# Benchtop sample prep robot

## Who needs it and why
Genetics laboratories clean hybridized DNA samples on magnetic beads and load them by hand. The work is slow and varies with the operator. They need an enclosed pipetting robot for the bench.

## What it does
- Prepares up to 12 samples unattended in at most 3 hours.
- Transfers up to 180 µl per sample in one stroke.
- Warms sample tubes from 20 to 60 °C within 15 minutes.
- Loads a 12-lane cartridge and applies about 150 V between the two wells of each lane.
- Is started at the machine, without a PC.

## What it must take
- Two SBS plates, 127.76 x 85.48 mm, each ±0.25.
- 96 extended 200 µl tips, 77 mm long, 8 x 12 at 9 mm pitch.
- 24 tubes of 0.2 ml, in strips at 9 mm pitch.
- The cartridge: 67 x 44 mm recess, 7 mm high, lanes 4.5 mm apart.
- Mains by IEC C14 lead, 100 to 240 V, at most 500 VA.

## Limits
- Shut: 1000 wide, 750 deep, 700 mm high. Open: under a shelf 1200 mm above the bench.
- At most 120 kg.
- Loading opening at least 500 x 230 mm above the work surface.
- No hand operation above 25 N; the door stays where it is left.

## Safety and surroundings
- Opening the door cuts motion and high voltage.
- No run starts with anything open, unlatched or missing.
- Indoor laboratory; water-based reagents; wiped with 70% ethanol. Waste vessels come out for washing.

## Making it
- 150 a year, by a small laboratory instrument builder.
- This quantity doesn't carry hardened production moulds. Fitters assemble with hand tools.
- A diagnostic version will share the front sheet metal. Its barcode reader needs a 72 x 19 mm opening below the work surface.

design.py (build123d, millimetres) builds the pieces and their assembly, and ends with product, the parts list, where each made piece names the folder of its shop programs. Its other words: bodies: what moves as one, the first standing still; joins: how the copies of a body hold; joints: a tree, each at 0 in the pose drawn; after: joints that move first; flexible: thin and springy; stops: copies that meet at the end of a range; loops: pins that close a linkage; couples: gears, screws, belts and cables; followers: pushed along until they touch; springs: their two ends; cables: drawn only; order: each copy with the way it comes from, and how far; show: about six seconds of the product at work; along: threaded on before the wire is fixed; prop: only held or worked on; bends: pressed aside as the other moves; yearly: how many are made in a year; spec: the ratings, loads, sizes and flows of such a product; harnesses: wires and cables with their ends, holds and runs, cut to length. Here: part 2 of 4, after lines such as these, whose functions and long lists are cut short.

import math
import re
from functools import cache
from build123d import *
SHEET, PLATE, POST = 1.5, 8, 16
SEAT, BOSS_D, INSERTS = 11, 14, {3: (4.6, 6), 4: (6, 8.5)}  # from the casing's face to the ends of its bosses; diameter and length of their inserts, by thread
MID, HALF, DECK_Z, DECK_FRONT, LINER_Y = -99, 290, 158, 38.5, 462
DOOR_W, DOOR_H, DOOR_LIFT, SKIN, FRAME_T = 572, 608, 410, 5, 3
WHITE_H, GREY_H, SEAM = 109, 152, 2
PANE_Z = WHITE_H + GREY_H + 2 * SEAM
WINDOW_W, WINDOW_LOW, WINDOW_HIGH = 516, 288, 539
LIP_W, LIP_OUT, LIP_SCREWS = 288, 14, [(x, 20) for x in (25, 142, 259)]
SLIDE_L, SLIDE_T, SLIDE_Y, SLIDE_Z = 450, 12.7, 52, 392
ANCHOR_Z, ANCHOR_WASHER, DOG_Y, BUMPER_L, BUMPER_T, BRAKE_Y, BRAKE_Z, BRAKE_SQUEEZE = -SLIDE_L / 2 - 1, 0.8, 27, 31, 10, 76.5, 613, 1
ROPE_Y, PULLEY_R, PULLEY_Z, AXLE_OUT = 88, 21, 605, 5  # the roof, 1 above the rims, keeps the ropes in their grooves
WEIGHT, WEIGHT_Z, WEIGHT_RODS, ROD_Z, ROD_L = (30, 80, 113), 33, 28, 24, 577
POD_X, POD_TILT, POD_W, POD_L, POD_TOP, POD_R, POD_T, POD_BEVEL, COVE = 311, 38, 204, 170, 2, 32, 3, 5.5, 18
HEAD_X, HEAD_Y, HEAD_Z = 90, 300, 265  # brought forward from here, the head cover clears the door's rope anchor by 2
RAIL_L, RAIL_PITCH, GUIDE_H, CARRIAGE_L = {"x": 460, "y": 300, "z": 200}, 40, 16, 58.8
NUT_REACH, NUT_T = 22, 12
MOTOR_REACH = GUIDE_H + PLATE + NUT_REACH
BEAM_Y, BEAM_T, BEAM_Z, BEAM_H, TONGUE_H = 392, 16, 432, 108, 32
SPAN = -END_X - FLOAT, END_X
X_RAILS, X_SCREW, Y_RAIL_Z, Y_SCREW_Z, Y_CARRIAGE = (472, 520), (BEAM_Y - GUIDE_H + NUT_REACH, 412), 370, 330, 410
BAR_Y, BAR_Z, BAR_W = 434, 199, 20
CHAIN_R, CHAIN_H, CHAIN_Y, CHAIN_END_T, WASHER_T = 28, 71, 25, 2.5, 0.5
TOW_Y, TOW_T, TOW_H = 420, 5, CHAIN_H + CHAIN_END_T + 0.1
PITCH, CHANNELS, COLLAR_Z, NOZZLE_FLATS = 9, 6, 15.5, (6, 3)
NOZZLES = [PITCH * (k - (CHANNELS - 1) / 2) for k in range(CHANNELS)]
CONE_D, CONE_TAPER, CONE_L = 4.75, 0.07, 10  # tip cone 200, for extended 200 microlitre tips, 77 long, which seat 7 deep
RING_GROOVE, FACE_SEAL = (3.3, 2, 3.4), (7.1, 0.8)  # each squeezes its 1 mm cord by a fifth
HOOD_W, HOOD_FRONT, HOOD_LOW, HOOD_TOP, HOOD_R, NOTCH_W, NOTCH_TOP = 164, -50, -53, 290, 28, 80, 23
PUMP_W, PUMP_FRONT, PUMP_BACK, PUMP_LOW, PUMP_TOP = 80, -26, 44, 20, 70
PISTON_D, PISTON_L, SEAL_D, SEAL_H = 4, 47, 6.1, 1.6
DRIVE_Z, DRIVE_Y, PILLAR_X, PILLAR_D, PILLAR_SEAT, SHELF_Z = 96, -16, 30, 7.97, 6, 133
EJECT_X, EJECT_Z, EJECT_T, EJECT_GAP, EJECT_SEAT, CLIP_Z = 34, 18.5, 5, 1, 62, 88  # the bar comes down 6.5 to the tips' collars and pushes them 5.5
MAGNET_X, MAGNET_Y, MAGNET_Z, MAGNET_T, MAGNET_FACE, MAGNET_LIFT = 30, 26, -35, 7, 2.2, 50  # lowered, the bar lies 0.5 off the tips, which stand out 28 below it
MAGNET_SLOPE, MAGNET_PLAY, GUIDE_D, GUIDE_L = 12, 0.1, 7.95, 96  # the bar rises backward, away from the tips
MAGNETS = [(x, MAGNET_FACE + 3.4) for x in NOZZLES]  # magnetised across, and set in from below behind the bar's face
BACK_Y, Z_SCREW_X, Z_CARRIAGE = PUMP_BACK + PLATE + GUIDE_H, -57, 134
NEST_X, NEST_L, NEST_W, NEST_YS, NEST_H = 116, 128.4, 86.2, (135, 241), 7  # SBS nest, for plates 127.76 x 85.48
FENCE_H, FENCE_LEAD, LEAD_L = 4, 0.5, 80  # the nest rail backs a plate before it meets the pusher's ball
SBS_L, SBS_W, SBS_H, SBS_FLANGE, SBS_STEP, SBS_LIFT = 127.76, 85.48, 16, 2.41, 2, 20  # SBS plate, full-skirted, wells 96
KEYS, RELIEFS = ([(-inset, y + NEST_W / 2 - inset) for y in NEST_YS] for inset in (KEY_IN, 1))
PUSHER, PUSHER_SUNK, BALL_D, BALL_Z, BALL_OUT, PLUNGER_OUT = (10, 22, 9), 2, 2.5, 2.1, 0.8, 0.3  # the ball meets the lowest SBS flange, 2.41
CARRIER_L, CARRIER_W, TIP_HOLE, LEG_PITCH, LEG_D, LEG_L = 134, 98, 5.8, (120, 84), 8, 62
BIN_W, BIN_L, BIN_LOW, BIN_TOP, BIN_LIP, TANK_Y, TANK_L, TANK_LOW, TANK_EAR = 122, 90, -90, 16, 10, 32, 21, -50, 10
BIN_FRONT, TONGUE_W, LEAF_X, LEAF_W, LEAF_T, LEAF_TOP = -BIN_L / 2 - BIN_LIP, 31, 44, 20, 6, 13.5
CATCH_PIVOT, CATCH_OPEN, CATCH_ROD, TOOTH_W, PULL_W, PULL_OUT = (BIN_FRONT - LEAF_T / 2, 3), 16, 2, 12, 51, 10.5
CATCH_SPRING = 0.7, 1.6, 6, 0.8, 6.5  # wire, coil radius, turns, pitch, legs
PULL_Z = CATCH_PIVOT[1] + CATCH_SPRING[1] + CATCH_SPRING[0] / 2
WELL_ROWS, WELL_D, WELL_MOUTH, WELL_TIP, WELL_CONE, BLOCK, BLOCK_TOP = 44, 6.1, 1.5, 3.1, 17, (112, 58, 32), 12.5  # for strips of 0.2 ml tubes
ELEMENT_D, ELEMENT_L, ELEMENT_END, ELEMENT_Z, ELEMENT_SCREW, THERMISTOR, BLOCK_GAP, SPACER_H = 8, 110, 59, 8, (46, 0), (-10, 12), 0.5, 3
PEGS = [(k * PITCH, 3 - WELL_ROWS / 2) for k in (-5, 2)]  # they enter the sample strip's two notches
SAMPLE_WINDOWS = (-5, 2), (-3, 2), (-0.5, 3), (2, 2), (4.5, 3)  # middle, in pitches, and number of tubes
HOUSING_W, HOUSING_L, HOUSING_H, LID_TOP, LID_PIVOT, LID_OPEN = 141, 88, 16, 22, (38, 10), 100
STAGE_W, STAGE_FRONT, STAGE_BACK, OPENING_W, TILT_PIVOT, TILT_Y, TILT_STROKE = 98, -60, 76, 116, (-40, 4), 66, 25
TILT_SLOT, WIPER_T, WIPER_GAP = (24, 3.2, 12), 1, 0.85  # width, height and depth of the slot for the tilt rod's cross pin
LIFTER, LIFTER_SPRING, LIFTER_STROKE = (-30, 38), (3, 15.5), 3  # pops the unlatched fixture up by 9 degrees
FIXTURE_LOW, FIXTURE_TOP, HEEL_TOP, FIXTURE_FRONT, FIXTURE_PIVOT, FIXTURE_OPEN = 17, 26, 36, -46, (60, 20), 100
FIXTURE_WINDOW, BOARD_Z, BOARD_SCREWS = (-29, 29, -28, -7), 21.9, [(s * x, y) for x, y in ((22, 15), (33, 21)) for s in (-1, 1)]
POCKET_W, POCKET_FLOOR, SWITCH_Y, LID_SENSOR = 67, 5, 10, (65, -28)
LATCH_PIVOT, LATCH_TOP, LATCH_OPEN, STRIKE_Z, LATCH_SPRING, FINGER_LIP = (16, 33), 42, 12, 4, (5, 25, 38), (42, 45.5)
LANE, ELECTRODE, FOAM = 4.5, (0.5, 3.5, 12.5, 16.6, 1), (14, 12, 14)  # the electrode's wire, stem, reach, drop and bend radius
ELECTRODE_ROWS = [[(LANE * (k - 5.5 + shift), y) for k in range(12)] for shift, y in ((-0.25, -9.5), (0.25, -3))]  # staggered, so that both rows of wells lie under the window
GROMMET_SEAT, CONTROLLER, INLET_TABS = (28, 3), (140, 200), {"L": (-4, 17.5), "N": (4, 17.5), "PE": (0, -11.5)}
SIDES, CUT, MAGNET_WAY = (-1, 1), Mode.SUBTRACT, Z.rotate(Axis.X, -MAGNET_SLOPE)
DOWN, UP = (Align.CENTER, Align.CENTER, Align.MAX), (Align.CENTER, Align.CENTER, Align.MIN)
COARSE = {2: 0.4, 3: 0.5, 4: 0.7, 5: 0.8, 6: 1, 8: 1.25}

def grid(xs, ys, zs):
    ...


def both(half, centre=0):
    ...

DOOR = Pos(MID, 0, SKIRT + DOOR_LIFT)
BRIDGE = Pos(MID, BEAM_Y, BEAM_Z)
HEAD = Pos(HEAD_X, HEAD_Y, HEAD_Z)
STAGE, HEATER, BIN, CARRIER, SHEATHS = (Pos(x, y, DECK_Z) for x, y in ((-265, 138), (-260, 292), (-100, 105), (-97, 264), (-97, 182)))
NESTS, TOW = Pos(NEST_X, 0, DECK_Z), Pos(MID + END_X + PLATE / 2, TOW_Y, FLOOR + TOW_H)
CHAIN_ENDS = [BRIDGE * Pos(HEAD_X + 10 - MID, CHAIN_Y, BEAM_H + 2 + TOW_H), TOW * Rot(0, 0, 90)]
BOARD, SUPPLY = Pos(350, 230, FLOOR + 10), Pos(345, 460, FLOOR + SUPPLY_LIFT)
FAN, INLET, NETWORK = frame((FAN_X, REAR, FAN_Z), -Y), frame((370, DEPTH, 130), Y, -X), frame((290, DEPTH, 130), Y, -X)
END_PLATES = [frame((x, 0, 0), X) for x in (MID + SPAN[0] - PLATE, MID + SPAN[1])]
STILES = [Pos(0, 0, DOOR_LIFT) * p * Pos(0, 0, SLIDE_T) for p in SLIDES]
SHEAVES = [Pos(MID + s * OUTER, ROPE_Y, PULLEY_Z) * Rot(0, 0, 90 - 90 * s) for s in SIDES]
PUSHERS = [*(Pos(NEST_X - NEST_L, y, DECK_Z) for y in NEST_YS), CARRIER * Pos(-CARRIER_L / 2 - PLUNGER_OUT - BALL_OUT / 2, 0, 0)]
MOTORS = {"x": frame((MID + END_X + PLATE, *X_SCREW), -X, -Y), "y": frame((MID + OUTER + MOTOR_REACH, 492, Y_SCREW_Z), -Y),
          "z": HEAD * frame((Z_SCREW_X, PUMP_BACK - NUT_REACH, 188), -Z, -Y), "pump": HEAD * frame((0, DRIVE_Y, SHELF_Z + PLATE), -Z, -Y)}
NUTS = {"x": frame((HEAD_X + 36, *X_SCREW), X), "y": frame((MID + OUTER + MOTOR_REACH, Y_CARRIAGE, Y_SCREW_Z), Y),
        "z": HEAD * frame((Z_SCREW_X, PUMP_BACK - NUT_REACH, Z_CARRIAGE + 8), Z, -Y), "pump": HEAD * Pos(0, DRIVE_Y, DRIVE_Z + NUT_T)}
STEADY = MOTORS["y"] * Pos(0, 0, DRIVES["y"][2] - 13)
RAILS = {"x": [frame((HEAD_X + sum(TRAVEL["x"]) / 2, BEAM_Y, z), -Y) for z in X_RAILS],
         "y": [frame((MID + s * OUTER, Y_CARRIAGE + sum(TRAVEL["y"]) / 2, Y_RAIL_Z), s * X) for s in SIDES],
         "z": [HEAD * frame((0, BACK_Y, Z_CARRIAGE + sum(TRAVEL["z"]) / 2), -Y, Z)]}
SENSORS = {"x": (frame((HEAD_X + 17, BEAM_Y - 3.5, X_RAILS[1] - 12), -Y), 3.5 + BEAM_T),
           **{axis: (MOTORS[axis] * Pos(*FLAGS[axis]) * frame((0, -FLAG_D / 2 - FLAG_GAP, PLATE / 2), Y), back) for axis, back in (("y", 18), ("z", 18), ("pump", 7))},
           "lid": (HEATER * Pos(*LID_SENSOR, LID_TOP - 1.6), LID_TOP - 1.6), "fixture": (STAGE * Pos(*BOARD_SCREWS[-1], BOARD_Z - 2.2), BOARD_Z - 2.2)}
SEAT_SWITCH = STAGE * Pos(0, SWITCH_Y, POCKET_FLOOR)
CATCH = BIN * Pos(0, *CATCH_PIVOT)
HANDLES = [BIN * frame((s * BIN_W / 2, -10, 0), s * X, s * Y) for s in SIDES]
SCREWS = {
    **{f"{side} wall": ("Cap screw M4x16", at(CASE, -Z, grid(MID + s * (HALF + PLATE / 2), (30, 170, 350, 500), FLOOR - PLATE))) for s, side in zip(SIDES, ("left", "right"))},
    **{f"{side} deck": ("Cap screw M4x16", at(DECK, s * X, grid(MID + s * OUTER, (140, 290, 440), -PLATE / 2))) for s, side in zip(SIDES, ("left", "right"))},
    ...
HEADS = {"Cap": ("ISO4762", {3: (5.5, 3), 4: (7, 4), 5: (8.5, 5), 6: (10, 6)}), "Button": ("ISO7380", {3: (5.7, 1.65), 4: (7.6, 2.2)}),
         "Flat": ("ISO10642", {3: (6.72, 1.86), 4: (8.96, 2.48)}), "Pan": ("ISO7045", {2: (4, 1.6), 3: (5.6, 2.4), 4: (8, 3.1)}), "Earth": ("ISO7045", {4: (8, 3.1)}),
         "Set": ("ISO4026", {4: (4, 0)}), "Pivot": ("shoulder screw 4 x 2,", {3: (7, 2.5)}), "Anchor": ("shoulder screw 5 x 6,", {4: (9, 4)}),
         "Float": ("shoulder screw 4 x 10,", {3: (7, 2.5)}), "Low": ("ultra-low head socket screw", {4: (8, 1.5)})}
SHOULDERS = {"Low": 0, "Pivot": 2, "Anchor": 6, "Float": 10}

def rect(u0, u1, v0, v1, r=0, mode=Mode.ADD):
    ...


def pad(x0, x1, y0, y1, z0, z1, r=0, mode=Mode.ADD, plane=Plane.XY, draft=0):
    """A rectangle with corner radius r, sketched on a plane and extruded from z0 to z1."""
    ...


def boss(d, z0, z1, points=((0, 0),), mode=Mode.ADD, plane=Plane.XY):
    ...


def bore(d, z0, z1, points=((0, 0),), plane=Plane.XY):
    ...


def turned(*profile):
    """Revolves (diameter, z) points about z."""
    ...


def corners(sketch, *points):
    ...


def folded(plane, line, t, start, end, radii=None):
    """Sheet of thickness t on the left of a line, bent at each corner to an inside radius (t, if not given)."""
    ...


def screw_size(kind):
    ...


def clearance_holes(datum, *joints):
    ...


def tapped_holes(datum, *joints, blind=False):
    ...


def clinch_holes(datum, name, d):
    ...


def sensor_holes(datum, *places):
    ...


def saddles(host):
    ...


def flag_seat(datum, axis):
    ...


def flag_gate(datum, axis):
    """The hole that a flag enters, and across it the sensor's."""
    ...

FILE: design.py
def make_lamp_board():
    with BuildPart() as part:
        pad(-20, 74, -22, 10, 0, 1.6)
        bore(3.2, 0, 1.6, [(-14, -3), (68, -3)])
    return part.part


def make_controller_board():
    with BuildPart() as part:
        pad(*both(CONTROLLER[0] / 2), *both(CONTROLLER[1] / 2), 0, 1.6)
        with Locations(*[BOARD.inverse() * p for p in SCREWS["controller"][1]]):
            Hole(1.6)
    return part.part


# Door
def make_door_frame():
    with BuildPart() as part:
        with BuildSketch(Plane.XZ.offset(-SKIN)):
            rect(*both(DOOR_W / 2), 4, DOOR_H, 1)
            rect(*both(WINDOW_W / 2), WINDOW_LOW, WINDOW_HIGH, 1.5, CUT)
            for low, high in ((34, WHITE_H - 15), (WHITE_H + 20, PANE_Z - 22)):  # lightening
                rect(*both(WINDOW_W / 2 - 15), low, high, 10, CUT)
        extrude(amount=-FRAME_T)
        tapped_holes(DOOR, "lip")
    return part.part


def door_panel(height):
    with BuildPart() as part:
        pad(*both(DOOR_W / 2), 0, height, -SKIN, 0)
        chamfer(part.edges().group_by(Axis.Z)[-1].filter_by(Axis.X), 3)
    return part.part


def make_white_panel():
    with BuildPart() as part:
        add(door_panel(WHITE_H))
        bore(4.5, -SKIN, 1.5 - SKIN, LIP_SCREWS)  # room for the tips of the lip's screws
    return part.part


def make_grey_panel():
    return door_panel(GREY_H)


def make_door_pane():
    with BuildPart() as part:
        pad(*both(DOOR_W / 2), 0, DOOR_H - PANE_Z, -SKIN, 0, 1)
    return part.part


def make_door_lip():
    x0, x1 = DOOR_W / 2 - LIP_W, DOOR_W / 2
    with BuildPart() as part:
        folded(Plane.YZ, [(-LIP_OUT, -FRAME_T), (SKIN + 2 * FRAME_T, -FRAME_T), (SKIN + 2 * FRAME_T, 28)], FRAME_T, x0, x1, [4])
        fillet(part.edges().filter_by(Axis.Z).group_by(Axis.Y)[0], 8)
        clearance_holes(DOOR, "lip")
    return part.part


def make_door_stile():  # symmetric end for end, so it serves both sides
    front = SKIN + FRAME_T - SLIDE_Y
    with BuildPart() as part:
        folded(Plane.XZ, [(front, 19), (front, 0), (ROPE_Y + 8 - SLIDE_Y, 0)], 2, *both(SLIDE_L / 2 + 8))
        for stile in STILES:
            clinch_holes(stile, "Stile nut", 5.4)
        bore(4.5, 0, 2, [(ROPE_Y - SLIDE_Y, s * z) for s in SIDES for z in (150, 170)])
    return part.part


def make_door_brake():  # hard felt that rubs on the stile, so that the balanced door stays at any height
    with BuildPart() as part:
        Box(12, 26, SLIDE_T + BRAKE_SQUEEZE, align=UP)
        chamfer(part.edges().group_by(Axis.Z)[-1].filter_by(Axis.X), 2)  # lead-in
    return part.part


def make_door_bumper():  # hangs on the head of the stop screw, and gives 7 to a door that is flung open
    with BuildPart() as part:
        pad(-7, 7, -BUMPER_L, 9, 0, BUMPER_T, 2)
        bore(10.1, 0, BUMPER_T)
    return part.part


def make_pulley_block():
    with BuildPart() as part:
        pad(0, AXLE_OUT + PULLEY_R + 12, -22, 22, -16, 8)
        pad(-5, AXLE_OUT + PULLEY_R + 5, -4.5, 4.5, -16, 8, 3.5, CUT)
        bore(8.1, -16, ROD_Z + ROD_L + 0.3 - PULLEY_Z, [(AXLE_OUT + PULLEY_R, y) for y in both(WEIGHT_RODS / 2)])
        bore(4.98, -22, 22, [(AXLE_OUT, 0)], Plane.XZ)
        tapped_holes(SHEAVES[1], "sheave", "rope keeper", blind=True)
    return part.part


def make_pulley():
    rim, root = 2 * PULLEY_R + 3, 2 * PULLEY_R - 1.5
    with BuildPart() as part:
        turned((5.06, -4), (rim, -4), (rim, -1), (root, -1), (root, 1), (rim, 1), (rim, 4), (5.06, 4))
    return part.part


def make_counterweight():  # the two together weigh as much as the door
    with BuildPart() as part:
        Box(*WEIGHT, align=UP)
        bore(9, 0, WEIGHT[2], [(0, y) for y in both(WEIGHT_RODS / 2)])
        bore(4, WEIGHT[2] - 14, WEIGHT[2])  # for the rope's stud
        bore(3.3, WEIGHT[2] - 17, WEIGHT[2])
    return part.part


def make_weight_rod():
    with BuildPart() as part:
        boss(8, 0, ROD_L)
    return part.part


# Gantry
def make_beam():
    with BuildPart() as part:
        with BuildSketch(Plane.XZ) as outline:
            rect(*SPAN, 0, TONGUE_H)
            rect(*both(245), 0, BEAM_H)
            fillet(corners(outline, (-245, TONGUE_H), (245, TONGUE_H)), 20)
        extrude(amount=-BEAM_T)
        tapped_holes(BRIDGE, "x rail 1", "x rail 2", "x stop")
        tapped_holes(BRIDGE, "left beam", "right beam", "tray", blind=True)
        sensor_holes(BRIDGE, SENSORS["x"][0])
    return part.part


def end_plate(k, low):
    side = ("left", "right")[k]
    with BuildPart() as part:
        with BuildSketch() as outline:
            rect(BEAM_Y - 18, BEAM_Y + 71, Y_SCREW_Z - 20, Y_RAIL_Z + 22)
            rect(BEAM_Y - 18, BEAM_Y + 30, Y_RAIL_Z, BEAM_Z + TONGUE_H + 2)
            rect(BEAM_Y - 18, BAR_Y + 16, low, Y_SCREW_Z)
            fillet(outline.vertices(), 4)
        extrude(amount=PLATE)
        clearance_holes(END_PLATES[k], f"{side} beam", f"{side} bar")
    return part.part


def make_left_end_plate():
    with BuildPart() as part:
        add(end_plate(0, BAR_Z - 12))
        bore(7.98, 0, PLATE, [X_SCREW])
        bore(4.03, 0, PLATE, [(p.position.Y, p.position.Z) for p in SCREWS["y carriage 1"][1]])
    return part.part


def make_right_end_plate():  # its foot tows the cable chain
    with BuildPart() as part:
        add(end_plate(1, TOW.position.Z + TOW_T))
        bore(22.2, 0, PLATE, [X_SCREW])  # NEMA 17
        clearance_holes(END_PLATES[1], "y carriage 2", "x motor", "y block")
        tapped_holes(END_PLATES[1], "tow", blind=True)
        flag_seat(END_PLATES[1], "y")
    return part.part


def make_tow_plate():  # tapped for the chain's moving end
    with BuildPart() as part:
        pad(-12, 12, -44, 28, 0, TOW_T, 2)
        tapped_holes(TOW, "y chain end", "tow saddle")
        clearance_holes(TOW, "tow")
    return part.part


def make_cross_bar():
    with BuildPart() as part:
        pad(*SPAN, *both(BAR_W / 2), *both(PLATE / 2))
        tapped_holes(Pos(MID, BAR_Y, BAR_Z), "left bar", "right bar", blind=True)
    return part.part


def make_nut_block():
    with BuildPart() as part:
        pad(-NUT_REACH, 13, -13, 13, -NUT_T, 0)
        bore(10.7, -NUT_T, 0)  # the nut finds its place on the screw before it is tightened
        tapped_holes(NUTS["x"], "x nut")
        tapped_holes(NUTS["x"], "x block", blind=True)
    return part.part


def make_motor_bracket():  # NEMA 17
    with BuildPart() as part:
        pad(-MOTOR_REACH, 21, -21, 21, 0, PLATE)
        bore(22.2, 0, PLATE)
        clearance_holes(MOTORS["y"], "y motor")
        tapped_holes(MOTORS["y"], "y bracket", blind=True)
        flag_gate(MOTORS["y"], "y")
    return part.part


def make_screw_steady():
    with BuildPart() as part:
        pad(-MOTOR_REACH, 13, -13, 13, 0, NUT_T)
        bore(7.98, 0, NUT_T)
        tapped_holes(STEADY, "steady", blind=True)
    return part.part


def make_chain_tray():
    with BuildPart() as part:
        folded(Plane.YZ, [(0, BEAM_H), (42, BEAM_H), (42, BEAM_H + 16)], 2, -255, 235)
        clearance_holes(BRIDGE, "tray")
        clinch_holes(BRIDGE, "Tray nut", 4.2)
    return part.part


def make_chain_arm():
    chain, top = BEAM_Y + CHAIN_Y - HEAD_Y, CHAIN_ENDS[0].position.Z + 2 - HEAD_Z
    with BuildPart() as part:
        folded(Plane.YZ, [(130, top), (BACK_Y + PLATE, top), (BACK_Y + PLATE, HOOD_TOP - 17)], 2, 0, 45)
        pad(40, 58, *both(3, chain), top - 2, top, 2)  # the harness is tied to this tongue
        clinch_holes(HEAD, "Arm nut", 4.2)
        clearance_holes(HEAD, "chain arm")
    return part.part


# Pipetting head
def make_head_plate():
    with BuildPart() as part:
        pad(*both(HOOD_W / 2 - SHEET), BACK_Y, BACK_Y + PLATE, -45, HOOD_TOP)
        clearance_holes(HEAD, "x carriage 1", "x carriage 2", "x block", "z bracket")
        tapped_holes(HEAD, "z rail 1", "z stop", "chain arm", *saddles("Head plate"))
        tapped_holes(HEAD, "hood", blind=True)
    return part.part


def make_head_cover():
    half, back = HOOD_W / 2, BACK_Y + PLATE + 2
    with BuildPart() as part:
        folded(Plane.XY, [(-half, back), (-half, HOOD_FRONT), (half, HOOD_FRONT), (half, back)], SHEET, HOOD_LOW, HOOD_TOP, [HOOD_R] * 2)
        pad(*both(NOTCH_W / 2), HOOD_LOW - 20, NOTCH_TOP, 0, -HOOD_FRONT, 10, CUT, Plane.XZ)
        clearance_holes(HEAD, "hood")
    return part.part


def make_lift_plate():  # its mast carries the pump's wires
    with BuildPart() as part:
        with BuildSketch(Plane.XZ.offset(-PUMP_BACK)) as outline:
            rect(*both(PUMP_W / 2), PUMP_LOW + 2, Z_CARRIAGE)
            rect(Z_SCREW_X - 15, PUMP_W / 2, *both(25, Z_CARRIAGE))
            rect(8, 22, Z_CARRIAGE, 225)
            fillet(outline.vertices(), 4)
        extrude(amount=-PLATE)
        clearance_holes(HEAD, "z carriage 1", "z block", "pump")
        tapped_holes(HEAD, "mast saddle")
        flag_seat(HEAD, "z")
    return part.part


def rod_holes(d):
    with Locations(*[HEAD.inverse() * p for p in PLACES["Guide rod"]]):
        Cylinder(d / 2, 240, mode=CUT)


def make_cylinder_block():
    row = [(x, 0) for x in NOZZLES]
    pillars = [(x, DRIVE_Y) for x in both(PILLAR_X)]
    with BuildPart() as part:
        pad(*both(PUMP_W / 2), PUMP_FRONT, PUMP_BACK, PUMP_LOW, PUMP_TOP)
        for d, depth in (FACE_SEAL, (5, 14), (4.2, 16)):
            bore(d, PUMP_LOW, PUMP_LOW + depth, row)
        bore(PISTON_D + 0.5, PUMP_LOW + 16, PUMP_TOP, row)
        bore(SEAL_D, PUMP_TOP - SEAL_H, PUMP_TOP, row)
        for d, floor in ((4.1, PUMP_LOW), (6.5, EJECT_SEAT)):
            bore(d, floor, PUMP_TOP, [(x, 0) for x in both(EJECT_X)])
        bore(9, PUMP_LOW, PUMP_TOP, [(0, MAGNET_Y)])
        for d, depth in ((PILLAR_D + 0.02, 0), (5, 11), (4.2, 14)):
            bore(d, PUMP_TOP - PILLAR_SEAT - depth, PUMP_TOP, pillars)
        rod_holes(GUIDE_D + 0.1)
        tapped_holes(HEAD, "pump", "seal plate", "magnet drive", blind=True)
    return part.part


def make_seal_plate():
    with BuildPart() as part:
        pad(-28.5, 28.5, -11.5, 11.5, PUMP_TOP, PUMP_TOP + 3, 2)
        bore(PISTON_D + 0.7, PUMP_TOP, PUMP_TOP + 3, [(x, 0) for x in NOZZLES])
        clearance_holes(HEAD, "seal plate")
    return part.part


def stud(d, z, length):
    """The profile of a threaded end on a shoulder at z: relief, thread and chamfer."""
    root, way = d - 1.5 * COARSE[d], math.copysign(1, length)
    relief = z + way * 1.6
    return [(root, z), (root, relief), (d, relief), (d, z + length - way * 0.4), (d - 0.8, z + length)]


def tommy_hole(d, z):
    bore(d, -5, 5, [(0, z)], Plane.XZ)


def make_nozzle():  # the cone holds the tip straight, and the O-ring seals it
    root, low, high = RING_GROOVE
    nose, below, above, top = ((CONE_D + CONE_TAPER * z, z) for z in (0.3, low, high, CONE_L))
    with BuildPart() as part:
        turned((1.8, 0), (4.3, 0), nose, below, (root, low), (root, high), above, top, (top[0], COLLAR_Z), (8, COLLAR_Z), (8, PUMP_LOW),
               (4, PUMP_LOW), (4, PUMP_LOW + SEAL_H), (5, PUMP_LOW + SEAL_H), (5, PUMP_LOW + 11.6), (4.2, PUMP_LOW + 12), (1.8, PUMP_LOW + 12))
        for s in SIDES:  # for a box spanner
            pad(-4, 4, s * NOZZLE_FLATS[0] / 2, s * 5, COLLAR_Z, COLLAR_Z + NOZZLE_FLATS[1], mode=CUT)
    return part.part


def make_piston():
    with BuildPart() as part:
        turned((0, -PISTON_L), (PISTON_D - 1, -PISTON_L), (PISTON_D, 1.5 - PISTON_L), (PISTON_D, 0), (0, 0))
        tommy_hole(1.5, -10)
        tapped_holes(PLACES["Piston"][0], "piston", blind=True)
    return part.part


def make_drive_plate():
    with BuildPart() as part:
        pad(*both(PUMP_W / 2), DRIVE_Y - 13, 6, DRIVE_Z, DRIVE_Z + NUT_T, 3)
        for d, points in ((10.7, [(0, DRIVE_Y)]), (11.98, [(x, DRIVE_Y) for x in both(PILLAR_X)])):
            bore(d, DRIVE_Z, DRIVE_Z + NUT_T, points)
        clearance_holes(HEAD, "piston")
        tapped_holes(HEAD, "pump nut")
        flag_seat(HEAD, "pump")
    return part.part


def make_guide_pillar():
    high = SHELF_Z - PUMP_TOP
    with BuildPart() as part:
        turned((0, high), (PILLAR_D, high), (PILLAR_D, -PILLAR_SEAT), *stud(5, -PILLAR_SEAT, -9), (0, -PILLAR_SEAT - 9))
        tommy_hole(2.5, 6)
        tapped_holes(PLACES["Guide pillar"][0], "shelf", blind=True)
    return part.part


def make_motor_shelf():  # NEMA 17
    with BuildPart() as part:
        pad(*both(PUMP_W / 2), *both(22, DRIVE_Y), SHELF_Z, SHELF_Z + PLATE, 3)
        bore(22.2, SHELF_Z, SHELF_Z + PLATE, [(0, DRIVE_Y)])
        clearance_holes(HEAD, "shelf", "pump motor")
        tapped_holes(HEAD, "pump stop")
        flag_gate(HEAD, "pump")
    return part.part


def make_ejector_bar():
    with BuildPart() as part:
        pad(*both(EJECT_X + 5), -6.5, 6.5, EJECT_Z - EJECT_T, EJECT_Z, 2)
        pad(*both(NOZZLES[-1] + 4.5), -4.5, 4.5, COLLAR_Z, EJECT_Z, 4, CUT)  # for the nozzles' collars
        bore(5.8, EJECT_Z - EJECT_T, EJECT_Z, [(x, 0) for x in NOZZLES])
        bore(3, EJECT_Z - EJECT_T, EJECT_Z, [(x, 0) for x in both(EJECT_X)])
    return part.part


def clip_groove(z):
    """The profile, downward, of the groove for a DIN 6799 clip that lies at z on a 4 mm pin."""
    return [(4, z + 0.65), (3.2, z + 0.65), (3.2, z), (4, z)]


def make_ejector_rod():
    top, clip = DRIVE_Z - EJECT_GAP - EJECT_Z, CLIP_Z - EJECT_Z
    with BuildPart() as part:
        turned((0, top), (3.2, top), (4, top - 0.4), *clip_groove(clip), (4, 0), *stud(3, 0, -EJECT_T), (0, -EJECT_T))
        tommy_hole(1.5, top - 3)
    return part.part


def tube(outside, inside, length):
    with BuildPart() as part:
        boss(outside, 0, length)
        bore(inside, 0, length)
    return part.part


def make_ejector_spring():
    return tube(6, 5, CLIP_Z - EJECT_SEAT)


def make_magnet_bar():
    with BuildPart() as part:
        pad(*both(PUMP_W / 2), MAGNET_FACE, MAGNET_Y + 8, MAGNET_Z - MAGNET_T, MAGNET_Z, 2)
        bore(5.1, MAGNET_Z - MAGNET_T, MAGNET_Z - MAGNET_T + 5, MAGNETS)
        for half, top in ((2.1, MAGNET_Z), (4, MAGNET_Z + MAGNET_PLAY - SHOULDERS["Pivot"])):  # the actuator's shoulder screw runs in this slot
            pad(-half, half, MAGNET_Y - 13 - half, MAGNET_Y + 1.5 + half, MAGNET_Z - MAGNET_T, top, 2, CUT)
        rod_holes(GUIDE_D - 0.03)
    return part.part


def make_guide_rod():
    with BuildPart() as part:
        turned((0, 0), (GUIDE_D - 0.6, 0), (GUIDE_D, 0.5), (GUIDE_D, GUIDE_L - 1), (GUIDE_D - 1, GUIDE_L), (0, GUIDE_L))
    return part.part


# Plate nests, tip carrier and waste
def make_nest_rail():
    front, gap = NEST_YS[0] - NEST_W / 2, NEST_YS[1] - NEST_YS[0] - NEST_W
    with BuildPart() as part:
        pad(0, 10, front - 11, NEST_YS[1] + NEST_W / 2 + gap, 0, FENCE_H)
        pad(-8, 10, front - 11, front, 0, NEST_H)
        pad(0, 10, NEST_YS[1] + 10, NEST_YS[1] + 24, 0, NEST_H)
        for y in NEST_YS:
            pad(-11, 3, y + NEST_W / 2, y + NEST_W / 2 + gap, 0, NEST_H)
        chamfer(part.edges().group_by(Axis.Z)[-1], 1)  # lead-in
        pad(-3 * FENCE_LEAD, 0, *both(LEAD_L / 2, NEST_YS[0]), FENCE_H - FENCE_LEAD, FENCE_H, FENCE_LEAD, CUT, draft=-45)
        bore(4, 0, NEST_H, RELIEFS)
        tapped_holes(NESTS, "nest")
    return part.part


def make_pusher_block():
    with BuildPart() as part:
        pad(-PUSHER[0], 0, *both(PUSHER[1] / 2), -PUSHER_SUNK, PUSHER[2])
        chamfer(part.edges().group_by(Axis.Z)[-1], 1)
        bore(4, -PUSHER[0], 0, [(0, BALL_Z)], Plane.YZ)
        clearance_holes(PUSHERS[0], "pusher")
    return part.part


def make_tip_carrier():
    with BuildPart() as part:
        pad(*both(CARRIER_L / 2), *both(CARRIER_W / 2), 0, PLATE, 2)
        pad(-15, 15, -CARRIER_W / 2 - 5, 7 - CARRIER_W / 2, 3, PLATE, 3.5, CUT)  # clears the rack's front tab
        with Locations((0, 0, PLATE)), GridLocations(PITCH, PITCH, 12, 8):  # tip hole 200
            CounterSinkHole(TIP_HOLE / 2, TIP_HOLE / 2 + 0.3, counter_sink_angle=90)
        clearance_holes(CARRIER, "leg")
    return part.part


def make_carrier_leg():  # the carrier stands on these while it is loaded
    with BuildPart() as part:
        turned((0, 0), (LEG_D, 0), (LEG_D, 3 - LEG_L), (LEG_D - 3, -LEG_L), (0, -LEG_L))
        tapped_holes(PLACES["Carrier leg"][0], "leg", blind=True)
    return part.part


def make_carrier_stop():
    x, y = CARRIER_L / 2, CARRIER_W / 2
    with BuildPart() as part:
        with BuildSketch() as outline:
            rect(x, x + 7, -y - 11, y)
            rect(x - 15, x, -y - 11, -y - 0.2)
            fillet(corners(outline, (x, -y)), 2.1)
        extrude(amount=NEST_H)
        tapped_holes(CARRIER, "carrier stop")
    return part.part


def make_sheath_seat():
    with BuildPart() as part:
        with BuildSketch():
            RectangleRounded(80, 36, 4)
            with GridLocations(PITCH, 2 * PITCH, CHANNELS, 2):
                Circle(3.5, mode=CUT)
        extrude(amount=2)
        clearance_holes(SHEATHS, "sheath")
    return part.part

def make_bin_handle():  # the bin is lifted by the two, with its weight between them
    with BuildPart() as part:
        pad(-30, 30, 0, BIN_TOP - 2, 0, 9, 1)
        pad(-24, 24, -8, 7, 2, 9, 3.5, CUT)  # finger recess
        tapped_holes(HANDLES[0], "handle")
    return part.part


def make_waste_bin():
    half, rim = BIN_W / 2, BIN_TOP - 2
    with BuildPart() as part:
        folded(Plane.XZ, [(-half, rim), (-half, BIN_LOW), (half, BIN_LOW), (half, rim)], 1, *both(BIN_L / 2 - 1))
        pad(-half, half, *both(TANK_L / 2 + 0.3, TANK_Y), TANK_EAR, rim, mode=CUT)  # notches for the liquid tank's ears
        clearance_holes(BIN, "handle")
    return part.part


def make_bin_end():
    y = -BIN_L / 2
    with BuildPart() as part:
        folded(Plane.YZ, [(y + 1, BIN_LOW), (y + 1, BIN_TOP), (BIN_FRONT, BIN_TOP), (BIN_FRONT, 0)], 1, *both(BIN_W / 2))
        clearance_holes(BIN, "hinge leaf")
        bore(1.8, -BIN_FRONT - 1, -BIN_FRONT, [(-CATCH_SPRING[2] * CATCH_SPRING[3] / 2, PULL_Z - 0.9)], Plane.XZ)  # for the leg of the latch's spring
    return part.part


def make_bin_latch():  # pressing the pull down to the apron swings the tooth out of the tank's hasp; the hasp pushes the tooth's slope aside on its way in
    (y, z), a, eye = CATCH_PIVOT, math.radians(CATCH_OPEN), CATCH_ROD / 2 + 0.05
    back, front, half, apex = y - eye, y - PULL_OUT + 1, LEAF_X - 0.3, LEAF_TOP + 0.9
    stop, tooth = z + (PULL_OUT * math.sin(a) - z) / math.cos(a), BIN_FRONT - back - math.sqrt(0.5)
    with BuildPart() as part:
        with BuildSketch(Plane.YZ):  # knuckles
            with Locations(CATCH_PIVOT):
                Circle(eye + 1)
                Circle(eye, mode=CUT)
                rect(-3, 0, 0, 3, mode=CUT)
            rect(back - 1, back, z, LEAF_TOP)
        extrude(amount=half, both=True)
        pad(*both(PULL_W / 2 + 1.5), back - 1, BIN_FRONT, 0, PULL_Z + 2.5, mode=CUT)
        pad(*both(TOOTH_W / 2 + 1), back - 1, back, LEAF_TOP - 2, LEAF_TOP, mode=CUT)
        folded(Plane.YZ, [(front, stop), (front, PULL_Z), (back, PULL_Z), (back, 9)], 1, *both(PULL_W / 2))
        folded(Plane.YZ, [(back, 9), (back, apex), (back + tooth, apex - tooth)], 1, *both(TOOTH_W / 2))
    return part.part


def make_hinge_leaf():  # turned over, it serves the other side
    with BuildPart() as part:
        pad(LEAF_X, LEAF_X + LEAF_W, -2.2, LEAF_TOP - CATCH_PIVOT[1], *both(LEAF_T / 2), 1, plane=Plane.XZ)
        bore(CATCH_ROD + 0.1, LEAF_X, LEAF_X + 3.5, plane=Plane.YZ)
        clearance_holes(CATCH, "hinge leaf")
    return part.part


def make_hinge_rod():
    with BuildPart() as part:
        boss(CATCH_ROD, *both(LEAF_X + 3.1))
    return part.part


def make_catch_spring():
    wire, radius, turns, pitch, leg = CATCH_SPRING
    with BuildPart() as part:
        boss(2 * radius + wire, *both((turns * pitch + wire) / 2), plane=Plane.YZ)
        for s in SIDES:
            boss(wire - 0.02, 0, s * leg, [(s * turns * pitch / 2, radius)], plane=Plane.XZ)
        bore(2 * radius - wire, *both(turns * pitch), plane=Plane.YZ)
    return part.part


def make_liquid_tank():
    half, ear = BIN_W / 2 - 2, TANK_EAR
    with BuildPart() as part:
        folded(Plane.XZ, [(-half - 10, ear), (-half, ear), (-half, TANK_LOW), (half, TANK_LOW), (half, ear), (half + 10, ear)], 1, *both(TANK_L / 2))
    return part.part


def make_tank_side():
    with BuildPart() as part:
        pad(*both(BIN_W / 2 - 2), TANK_LOW, BIN_TOP, 0, 1, 2)
    return part.part


def make_tank_bail():  # the tank's dry handle; its tongue lies on the bin's rim and ends in a hasp behind the latch
    half, root, front, high, hasp = BIN_W / 2 - 4.5, TANK_Y - TANK_L / 2 - 1, 6 - BIN_L / 2, BIN_TOP + 0.2, BIN_FRONT - 0.8
    with BuildPart() as part:
        folded(Plane.XY, [(-half, root), (-half, front), (half, front), (half, root)], 1, 3, 13)
        folded(Plane.YZ, [(hasp, 8), (hasp, high), (front, high), (front, 10)], 1, *both(TONGUE_W / 2))
        pad(*both(TOOTH_W / 2 + 1.5), hasp - 1, hasp, LEAF_TOP - 2.8, LEAF_TOP + 0.4, mode=CUT)
    return part.part


# Heater
def make_heater_housing():
    with BuildPart() as part:
        pad(*both(83), -HOUSING_L / 2, HOUSING_L / 2 + 8, 0, 3, 4)
        pad(*both(HOUSING_W / 2), *both(HOUSING_L / 2), 0, HOUSING_H, 2)
        pad(*both(BLOCK[0] / 2 + 4), *both(BLOCK[1] / 2 + 3), 0, BLOCK_TOP + BLOCK_GAP, 6, CUT)
        for y in both(WELL_ROWS / 2):
            pad(-55, 55, *both(4.5, y), BLOCK_TOP, HOUSING_H, 4, CUT)
            pad(-13, 13, *both(14, y), 0, HOUSING_H, 6, CUT)  # for finger and thumb
        clearance_holes(HEATER, "heater", "block")
        tapped_holes(HEATER, "lid", "clip", blind=True)
        sensor_holes(HEATER, SENSORS["lid"][0])
    return part.part


def make_heater_block():
    cone = (WELL_D - WELL_TIP) / 2 / math.tan(math.radians(WELL_CONE / 2))
    low = BLOCK_TOP - BLOCK[2]
    with BuildPart() as part:
        pad(*both(BLOCK[0] / 2), *both(BLOCK[1] / 2), low, BLOCK_TOP, 3)
        pad(*both(BLOCK[0] / 2), -16, 16, BLOCK_TOP + BLOCK_GAP - SPACER_H, BLOCK_TOP, mode=CUT)  # air keeps the heat from the housing
        bore(2.48, BLOCK_TOP - 6, BLOCK_TOP, PEGS)
        with Locations((0, 0, BLOCK_TOP)), GridLocations(PITCH, WELL_ROWS, 12, 2):  # tube 0.2 hole
            Cylinder(WELL_D / 2, WELL_MOUTH, align=DOWN, mode=CUT)
            Cylinder(WELL_TIP / 2, 14, align=DOWN, mode=CUT)
            with Locations((0, 0, -WELL_MOUTH)):
                Cone(WELL_TIP / 2, WELL_D / 2, cone, align=DOWN, mode=CUT)
        bore(ELEMENT_D + 0.02, ELEMENT_END - ELEMENT_L - 1, BLOCK[0] / 2, [(0, low + ELEMENT_Z)], Plane.YZ)
        bore(4, low, low + 7, [ELEMENT_SCREW, THERMISTOR])
        bore(3.3, low, low + 10, [THERMISTOR])
        tapped_holes(HEATER, "block", "cut-out", blind=True)
    return part.part


def make_heater_lid():
    half, front, back = HOUSING_W / 2 + 1.5, 0.2 - HOUSING_L / 2, LID_PIVOT[0] + 5
    with BuildPart() as part:
        folded(Plane.XZ, [(half, 3), (half, LID_TOP), (-half, LID_TOP), (-half, 3)], 1, -back, -front)
        pad(44, 68, front - 10, front + 5, LID_TOP - 1, LID_TOP, 3)  # finger tab
        with BuildSketch(Plane.XY.offset(LID_TOP)):
            with Locations((0, WELL_ROWS / 2)), GridLocations(2 * PITCH, 0, 6, 1):
                RectangleRounded(15, 15, 2)
            for middle, tubes in SAMPLE_WINDOWS:
                rect(*both((tubes * PITCH - 3) / 2, middle * PITCH), *both(3, -WELL_ROWS / 2), 2)
            for x, _ in PEGS:
                rect(*both(2, x), *both(6, -WELL_ROWS / 2), 1.5)
        extrude(amount=-1, mode=CUT)
        with BuildSketch(Plane.YZ):
            Polygon((0, 3), (back, 3), (back, 8), (back - 3, 5), (4, 5), align=None)
            with Locations(LID_PIVOT):
                Circle(2.1)
        extrude(amount=half, both=True, mode=CUT)
    return part.part


def make_lid_clip():
    y = -HOUSING_L / 2
    with BuildPart() as part:
        folded(Plane.YZ, [(y, 1), (y, LID_TOP - 0.2), (y + 1.8, LID_TOP + 1.6), (y - 1.7, LID_TOP + 5.1)], 0.3, -11, 11, [1.2, 1.2])
        clearance_holes(HEATER, "clip")
    return part.part


# Cartridge stage and electrode fixture
def make_stage_frame():
    with BuildPart() as part:
        with BuildSketch():
            rect(*both(89, -2), -90, 90, 3)
            rect(*both(OPENING_W / 2), STAGE_FRONT - 5, STAGE_BACK + 4, 4, CUT)
            rect(0, OPENING_W / 2 + 8, *both(10, TILT_PIVOT[0]), 4, CUT)
            rect(-8, 8, 0, STAGE_BACK + 6.5, 4, CUT)  # room for the tilt rod while the stage is slid onto its pin
        extrude(amount=PLATE)
        bore(3.98, -100, 100, [TILT_PIVOT], Plane.YZ)
        clearance_holes(STAGE, "frame")
    return part.part


def make_cartridge_stage():
    half = STAGE_W / 2
    with BuildPart() as part:
        with BuildSketch() as outline:
            rect(-half, half, STAGE_FRONT, STAGE_BACK, 3)
            rect(*both(OPENING_W / 2 - 0.2), *both(6, TILT_PIVOT[0]))
            fillet(corners(outline, *[(x, y) for x in both(half) for y in both(6, TILT_PIVOT[0])]), 4)
        extrude(amount=PLATE)
        pad(*both(POCKET_W / 2), -28, 16, POCKET_FLOOR, PLATE, 3.5, CUT)  # cartridge pocket
        pad(*both(POCKET_W / 2), STAGE_FRONT - 5, -20, 6.5, PLATE, mode=CUT)
        bore(3.5, 0, POCKET_FLOOR, [(x, -23) for x in both(28)])  # drains
        with Locations(*grid(both(23), -46, 6.5)):
            CounterSinkHole(1.7, 3, counter_sink_angle=90)
        pad(-12, 12, 36, 50, 0, PLATE, 5, CUT)
        pad(-4.5, 4.5, TILT_Y - 6, STAGE_BACK + 5, 0, PLATE, 4, CUT)  # the tilt rod's fork
        pad(*both(TILT_SLOT[0] / 2), *both(TILT_SLOT[1] / 2, TILT_PIVOT[1]), -STAGE_BACK, TILT_SLOT[2] - STAGE_BACK, 1.5, CUT, Plane.XZ)
        for d, floor in ((4.1, 0), (6.8, LIFTER_SPRING[0])):
            bore(d, floor, PLATE, [LIFTER])
        for s in SIDES:
            pad(s * (half - 8), s * half, *both(5, FIXTURE_PIVOT[0]), PLATE, FIXTURE_PIVOT[1] + 4)
            bore(2.98, s * (half - 8), s * half, [FIXTURE_PIVOT, (LATCH_PIVOT[0], STRIKE_Z)], Plane.YZ)
            bore(4.04, s * 43, s * OPENING_W / 2, [TILT_PIVOT], Plane.YZ)
        sensor_holes(STAGE, SENSORS["fixture"][0], SEAT_SWITCH)
    return part.part


def make_lifter_pin():
    clip, head = -LIFTER_STROKE - 0.6, LIFTER_SPRING[1]
    return round_part((0, FIXTURE_LOW), (7, FIXTURE_LOW), (7, head), (4, head), *clip_groove(clip), (4, clip - 1.5), (0, clip - 1.5))


def make_lifter_spring():
    return tube(6.2, 4.8, LIFTER_SPRING[1] - LIFTER_SPRING[0])


def make_rod_wiper():  # clamped under the deck, it keeps spills out of the tilt actuator
    with BuildPart() as part:
        pad(-23, 23, -14, 14, 0, WIPER_T, 3)
        bore(7.7, 0, WIPER_T)
        bore(3.4, 0, WIPER_T, [(-19, 0), (19, 0)])
    return part.part


def make_pivot_collar():
    return tube(10, 4.1, 7.8)


def make_fixture_body():
    half, (y, z), a = STAGE_W / 2, FIXTURE_PIVOT, math.radians(FIXTURE_OPEN)
    heel = (z - PLATE + (HEEL_TOP - z) * math.cos(a)) / math.sin(a)  # lands on the stage when the fixture is open
    with BuildPart() as part:
        with BuildSketch(Plane.XY.offset(FIXTURE_LOW)) as outline:
            Polygon((half - 1.2, -1), (half, 7), (half, y - 14), (-half, y - 14), (-half, 7), (1.2 - half, -1), align=None)
            rect(*both(half - 1.2), FIXTURE_FRONT + 1.2, 0)
            rect(*both(half - 8.3), 0, y + heel)
            fillet(corners(outline, *[(x, y - 14) for x in both(half - 8.3)]), 3.5)
            rect(*FIXTURE_WINDOW[:3], 0.2, 3.5, CUT)
        extrude(amount=FIXTURE_TOP - FIXTURE_LOW)
        pad(*both(39.5), -13.5, 40, FIXTURE_LOW, BOARD_Z + 1.6, 3.5, CUT)  # the board lies close under the window
        for s in SIDES:
            pad(s * 34, s * (half - 1.2), FIXTURE_FRONT + 1.2, FIXTURE_FRONT + 13, PLATE, FIXTURE_LOW)
        pad(*both(half - 8.3), y, y + heel, FIXTURE_TOP, HEEL_TOP)
        pad(-half, half, 11, 38, FIXTURE_TOP, LATCH_TOP - 4)
        pad(*both(half - 2), 29, 38, FIXTURE_TOP, LATCH_TOP - 1)  # the latch rests here
        bore(6.5, LATCH_SPRING[1], FIXTURE_TOP, [(0, LATCH_SPRING[0])])
        for s in SIDES:
            bore(3.04, s * 28, s * half, [FIXTURE_PIVOT], Plane.YZ)
        tapped_holes(STAGE, "fixture cover", "electrode board")
        tapped_holes(STAGE, "latch", blind=True)
    return part.part


def make_fixture_cover():
    half, top, front = STAGE_W / 2 + 1, FIXTURE_TOP + 1, FIXTURE_FRONT - 1
    with BuildPart() as part:
        folded(Plane.XZ, [(half, FIXTURE_LOW + 1), (half, top), (-half, top), (-half, FIXTURE_LOW + 1)], 1, 3, -front - 3)
        folded(Plane.YZ, [(front + 8, top), (front, top), (front, FIXTURE_LOW + 1)], 1, *both(half - 3))
        pad(*FIXTURE_WINDOW, FIXTURE_TOP, top, 1, CUT)
        clearance_holes(STAGE, "fixture cover")
    return part.part


def make_release_latch():
    half, (y, z), a = STAGE_W / 2 + 1.5, LATCH_PIVOT, math.radians(LATCH_OPEN)
    front, cheek, catch = -4, FIXTURE_TOP + 5, STRIKE_Z - 1.7
    stop = z + (FIXTURE_TOP + 1 - z + (y - front) * math.sin(a)) / math.cos(a)  # the front edge lands on the cover
    with BuildPart() as part:
        folded(Plane.XZ, [(half, cheek + 1), (half, LATCH_TOP), (-half, LATCH_TOP), (-half, cheek + 1)], 1, -40, -front - 3)
        folded(Plane.YZ, [(front + 8, LATCH_TOP), (front, LATCH_TOP), (front, stop)], 1, *both(half - 3))
        with BuildSketch(Plane.YZ.offset(-half), Plane.YZ.offset(half - 1)):  # hooks; the ramp under each spans the arc on which it meets its pin
            Polygon((y - 8, cheek + 2), (y + 2.5, 12), (y + 2.5, catch), (y - 1.5, catch), (y - 1.5, catch - 0.8), (y + 15, -14), (y + 16, -13), (y + 12, cheek + 2), align=None)
        extrude(amount=1)
        bore(4.2, -half, half, [LATCH_PIVOT], Plane.YZ)
        clearance_holes(STAGE, "spring seat", "finger bar")
    return part.part


def make_finger_bar():  # a fingertip hooks under its rear lip
    with BuildPart() as part:
        folded(Plane.YZ, [(14, LATCH_TOP), (21.5, LATCH_TOP), (21.5, FINGER_LIP[1]), FINGER_LIP], 1, -42, 42)
        fillet(part.edges().filter_by(Axis.Z).group_by(Axis.Y)[-1], 2)
        clearance_holes(STAGE, "finger bar")
    return part.part


def make_latch_block():  # seats the latch spring
    with BuildPart() as part:
        pad(-32, 32, -3, 10, 32, LATCH_TOP - 2)
        bore(6.5, 32, LATCH_SPRING[2], [(0, LATCH_SPRING[0])])
        tapped_holes(STAGE, "spring seat")
    return part.part


def make_latch_spring():
    return tube(5.5, 4.3, LATCH_SPRING[2] - LATCH_SPRING[1])


def make_electrode_board():
    with BuildPart() as part:
        pad(-38, 38, -12, 26, 0, 1.6)
        bore(0.8, 0, 1.6, [p for row in ELECTRODE_ROWS for p in row])
        bore(3.2, 0, 1.6, BOARD_SCREWS)
    return part.part


def make_cartridge_pad():  # foam, squeezed by a third on a cartridge 7 high, which it presses onto its seat and switch
    with BuildPart() as part:
        Box(*FOAM, align=DOWN)
    return part.part


def make_electrode():
    wire, stem, reach, drop, radius = ELECTRODE
    with BuildPart() as part:
        with BuildLine():
            FilletPolyline((0, 0, 0), (0, 0, stem), (0, -reach, stem), (0, -reach, stem - drop), radius=radius)
        with BuildSketch():
            Circle(wire / 2)
        sweep()
    return part.part


# Bought parts
@cache
def make_screw(kind):
    head, d, length = screw_size(kind)
    (across, high), shoulder = HEADS[head][1][d], SHOULDERS.get(head, 0)
    top = 0 if head == "Flat" else shoulder + high
    crown = {"Button": [(across, 0), (across, 0.2 * high), (0.8 * across, 0.6 * high), (0.4 * across, high)], "Flat": [(d, -high), (across, 0)], "Set": [(d, 0)],
             "Cap": [(across, 0), (across, high)]}.get(head, [(across, 0), (across, 0.45 * high), (0.6 * across, high)])
    if shoulder:
        crown = [(d + 1, 0), (d + 1, shoulder), (across, shoulder), (across, top)]
    with BuildPart() as part:
        turned((0, -length), (d, -length), *([] if head in ("Flat", "Set") else [(d, 0)]), *crown, (0, top))
        with BuildSketch(Plane.XY.offset(top)):
            if head in ("Pan", "Earth"):
                Rectangle(d, d / 4)
                Rectangle(d / 4, d)
            else:
                RegularPolygon(d * (0.4 if head == "Cap" else 0.3), 6, major_radius=False)
        extrude(amount=-0.4 * d, mode=CUT)
    return part.part


def make_nut(d, flats, high):
    with BuildPart() as part:
        with BuildSketch():
            RegularPolygon(flats / 2, 6, major_radius=False)
            Circle(d / 2, mode=CUT)
        extrude(amount=high)
    return part.part


def make_pin(d, length):
    with BuildPart() as part:
        boss(d, 0, length)
        chamfer(part.edges().filter_by(GeomType.CIRCLE), 0.2)
    return part.part


def make_o_ring(inside, cord):
    return Torus((inside + cord) / 2, cord / 2)


def make_e_clip():
    with BuildPart() as part:
        add(tube(7, 3.2, 0.6))
        pad(0, 4, -1.35, 1.35, 0, 0.6, mode=CUT)
    return part.part


def round_part(*profile):
    with BuildPart() as part:
        turned(*profile)
    return part.part


def make_clinch_nut(d, shank, across, high):
    return round_part((d, -0.9), (shank, -0.9), (shank, 0), (across, 0), (across, high), (d, high))


def make_insert(d):
    across, length = INSERTS[d]
    return round_part((d, 0), (across, 0), (across, -length), (0, -length), (0, 1 - length), (d, 1 - length))


def make_standoff():
    with BuildPart() as part:
        add(make_nut(3, 5.5, 10))
        boss(3, -6, 4)
    return part.part


def make_motor(length):
    with BuildPart() as part:
        Box(42.3, 42.3, length, align=DOWN)
        chamfer(part.edges().filter_by(Axis.Z), 4.5)
        boss(22, 0, 2)
        bore(8.2, -7, 2)
        bore(3, -4.5, 0, [(x, y) for x in both(15.5) for y in both(15.5)])
        pad(-8, 8, -22, -15, 2.9 - length, 7.9 - length, mode=CUT)  # JST PH socket
    return part.part


def make_lead_screw(length):
    journal = [(8, length - 16), (4.97, length - 16), (4.97, length - 0.5), (4, length)] if length > 200 else [(8, length)]  # under the thread's root
    return round_part((0, -6.8), (8, -6.8), *journal, (0, length))


def make_lead_nut(tail=10):
    with BuildPart() as part:
        turned((8.1, -tail), (10.2, -tail), (10.2, 0), (22, 0), (22, 3.5), (10.2, 3.5), (10.2, 5), (8.1, 5))
        bore(3.5, 0, 3.5, list(PolarLocations(8, 4).local_locations))
    return part.part


def make_rail(axis):
    with BuildPart() as part:
        pad(*both(RAIL_L[axis] / 2), -7.5, 7.5, 0, 10)
        for s in SIDES:
            pad(*both(RAIL_L[axis] / 2), s * 6.3, s * 7.5, 5.5, 8, mode=CUT)
        with Locations(*[RAILS[axis][0].inverse() * p * Pos(0, 0, 4.5) for p in SCREWS[f"{axis} rail 1"][1]]):
            CounterBoreHole(1.75, 3, 4.5)
    return part.part


def make_carriage():
    ends = both(CARRIAGE_L / 2)
    with BuildPart() as part:
        pad(*ends, -16, 16, 4, GUIDE_H)
        pad(*ends, -7.55, 7.55, 4, 10.05, mode=CUT)
        for s in SIDES:
            pad(*ends, s * 6.35, s * 7.6, 5.55, 7.95)
        bore(3, GUIDE_H - 4, GUIDE_H, [(x, y) for x in both(12.5) for y in both(12.5)])
    return part.part


def make_slide_member(width, inside, web, lip, hole, holes, stop):
    """A channel of the door's ball slide, along y: its web lies from web to web + 1, its lips reach to lip, and its buffer stands at y = stop."""
    with BuildPart() as part:
        pad(*both(width / 2), *both(SLIDE_L / 2), web, web + 1)
        for s in SIDES:
            pad(s * inside / 2, s * width / 2, *both(SLIDE_L / 2), web + 0.5, lip)
        pad(-6, 6, stop, stop + 8, min(web, 6), max(web + 1, 9))
        bore(hole, web, web + 1, [(0, y) for y in holes])
    return part.part


def make_chain(lower, upper):
    """A drag chain from its fixed end: the lower run goes along x to the bend, and the upper run comes back. The wires are pressed in through its split back."""
    with BuildPart() as part:
        for inner, outer, wide, mode in ((7.5, 7.5, 24, Mode.ADD), (5, 5, 15, CUT), (0, 8, 7, CUT)):
            with BuildSketch(Plane.XZ):
                with Locations((lower, CHAIN_H / 2)):
                    Circle(CHAIN_R + outer)
                    Circle(CHAIN_R - inner, mode=CUT)
                    rect(-CHAIN_H, 0, -CHAIN_H, CHAIN_H, mode=CUT)
                    rect(-lower - (20 if inner else 0), 0, -CHAIN_R - outer, inner - CHAIN_R)
                    rect(-upper - 20, 0, CHAIN_R - inner, CHAIN_R + outer)
            extrude(amount=wide / 2, both=True, mode=mode)
        bore(3.5, 0, 3, [(-10, -4), (-10, 4)])
        pad(-20, 0, -7.5, 7.5, 10, 15, mode=CUT)
    return part.part


def make_chain_end():
    with BuildPart() as part:
        pad(-10, 10, -13.6, 13.6, -17, 0)
        pad(-10, 10, -12.1, 12.1, -17, -CHAIN_END_T, mode=CUT)
        clearance_holes(CHAIN_ENDS[0], "x chain end")
    return part.part


def make_tilt_rod():
    with BuildPart() as part:
        turned((0, -60), (8, -60), (8, 6.5), (6, 7.5), (0, 7.5))
        bore(3, -4, 4, [(0, TILT_PIVOT[1])], Plane.YZ)
    return part.part


def make_actuator(stroke):
    with BuildPart() as part:
        pad(-14, 14, -14, 14, -stroke - 45, 0, 3)
        pad(-23, 23, -14, 14, -3, 0, 3)
        bore(8.1, -stroke - 30, 0)
        pad(-8, 8, 3.5, 8.5, -stroke - 45, -stroke - 39, mode=CUT)  # JST PH socket
        bore(3.4, -3, 0, [(-19, 0), (19, 0)])
    return part.part


def make_spring_plunger():
    with BuildPart() as part:
        turned((0, -9), (4, -9), (4, -0.3), (3.4, 0), (0, 0))
        bore(BALL_D + 0.1, -5.5, -0.15)
        bore(BALL_D - 0.05, -0.15, 0)  # rolled in, it keeps the ball
        pad(-2, 2, -0.3, 0.3, -9, -8.3, mode=CUT)
    return part.part


def make_plunger_ball():
    with BuildPart() as part:
        with Locations((0, 0, BALL_OUT - BALL_D / 2)):
            Sphere(BALL_D / 2)
    return part.part


def make_reagent_plate():
    with BuildPart() as part:
        pad(*both(SBS_L / 2), *both(SBS_W / 2), 0, SBS_FLANGE, 3.2)
        with BuildSketch() as body:
            Rectangle(SBS_L - 2 * SBS_STEP, SBS_W - 2 * SBS_STEP)
            chamfer(corners(body, (-SBS_L / 2, -SBS_W / 2)), 7)  # the cut corner, at well H1
        extrude(amount=SBS_H)
        with BuildSketch():
            offset(body.sketch, -1)
        extrude(amount=SBS_H - 1, mode=CUT)
        with Locations((0, 0, SBS_H)), GridLocations(PITCH, PITCH, 12, 8):
            Cone(1.8, 3.15, SBS_H - 1, align=DOWN)
            Cone(1.4, 2.75, SBS_H - 1.5, align=DOWN, mode=CUT)
    return part.part


def make_thermostat():
    with BuildPart() as part:
        pad(-16, 16, -5, 5, 0, 0.8, 4)
        boss(17, 0, 4.5)
        boss(15, 0, 11)
        for y in both(5):
            pad(*both(3.15), *both(0.4, y), 11, 20)
        bore(3.4, 0, 1, [(-12, 0), (12, 0)])
    return part.part


def make_touchscreen():
    with BuildPart() as part:
        pad(-78, 78, -63, 63, -34, -2 * POD_T, 3)
        pad(-91, 91, -52, 52, -16, -14, 3)
        pad(-40, -28, -49, -41, -34, -20, mode=CUT)  # RJ45 socket
        pad(23, 37, -48.5, -41.5, -34, -28, mode=CUT)  # power and serial socket
        bore(3.4, -16, -14, [(x, y) for x in both(85) for y in both(45)])
    return part.part


def make_power_supply():
    with BuildPart() as part:
        Box(97, 159, 30, align=UP)
        pad(-49, 49, -80, -62.5, 6, 30, mode=CUT)
        pad(-34, 34, -78, -62.5, 6, 21.5)
        for k in range(7):  # screw terminals under their cover: +V, +V, -V, -V, earth, N, L
            pad(*both(4, 9.5 * (k - 3)), -78, -66, 14, 20, mode=CUT)
        with Locations((0, 8, 30)), GridLocations(8, 0, 10, 1):
            Box(3, 110, 2, mode=CUT)
        bore(3, 0, 3, [(x, y) for x in both(38.5) for y in both(58.5)])
    return part.part


def make_mains_inlet():  # IEC 60320 C14, sold wired from the socket through the fuse to the switch
    with BuildPart() as part:
        pad(-15.5, 15.5, -25.75, 25.75, 0, 3, 2)
        pad(-25, 25, -6, 6, 0, 3, 5)
        pad(-13.5, 13.5, -23.5, 23.5, -24, 0, 2)
        pad(-12, 12, -21.5, -5.5, -14, 3, 3, CUT)
        pad(-9, 9, 8, 20, 3, 6, 1)
        for x, y in ((-7, -15.5), (7, -15.5), (0, -11.5)):
            pad(*both(1, x), *both(2, y), -14, 0)
        for x, y in INLET_TABS.values():
            pad(*both(0.4, x), *both(2.4, y), -32, -24)
        clearance_holes(INLET, "inlet")
    return part.part
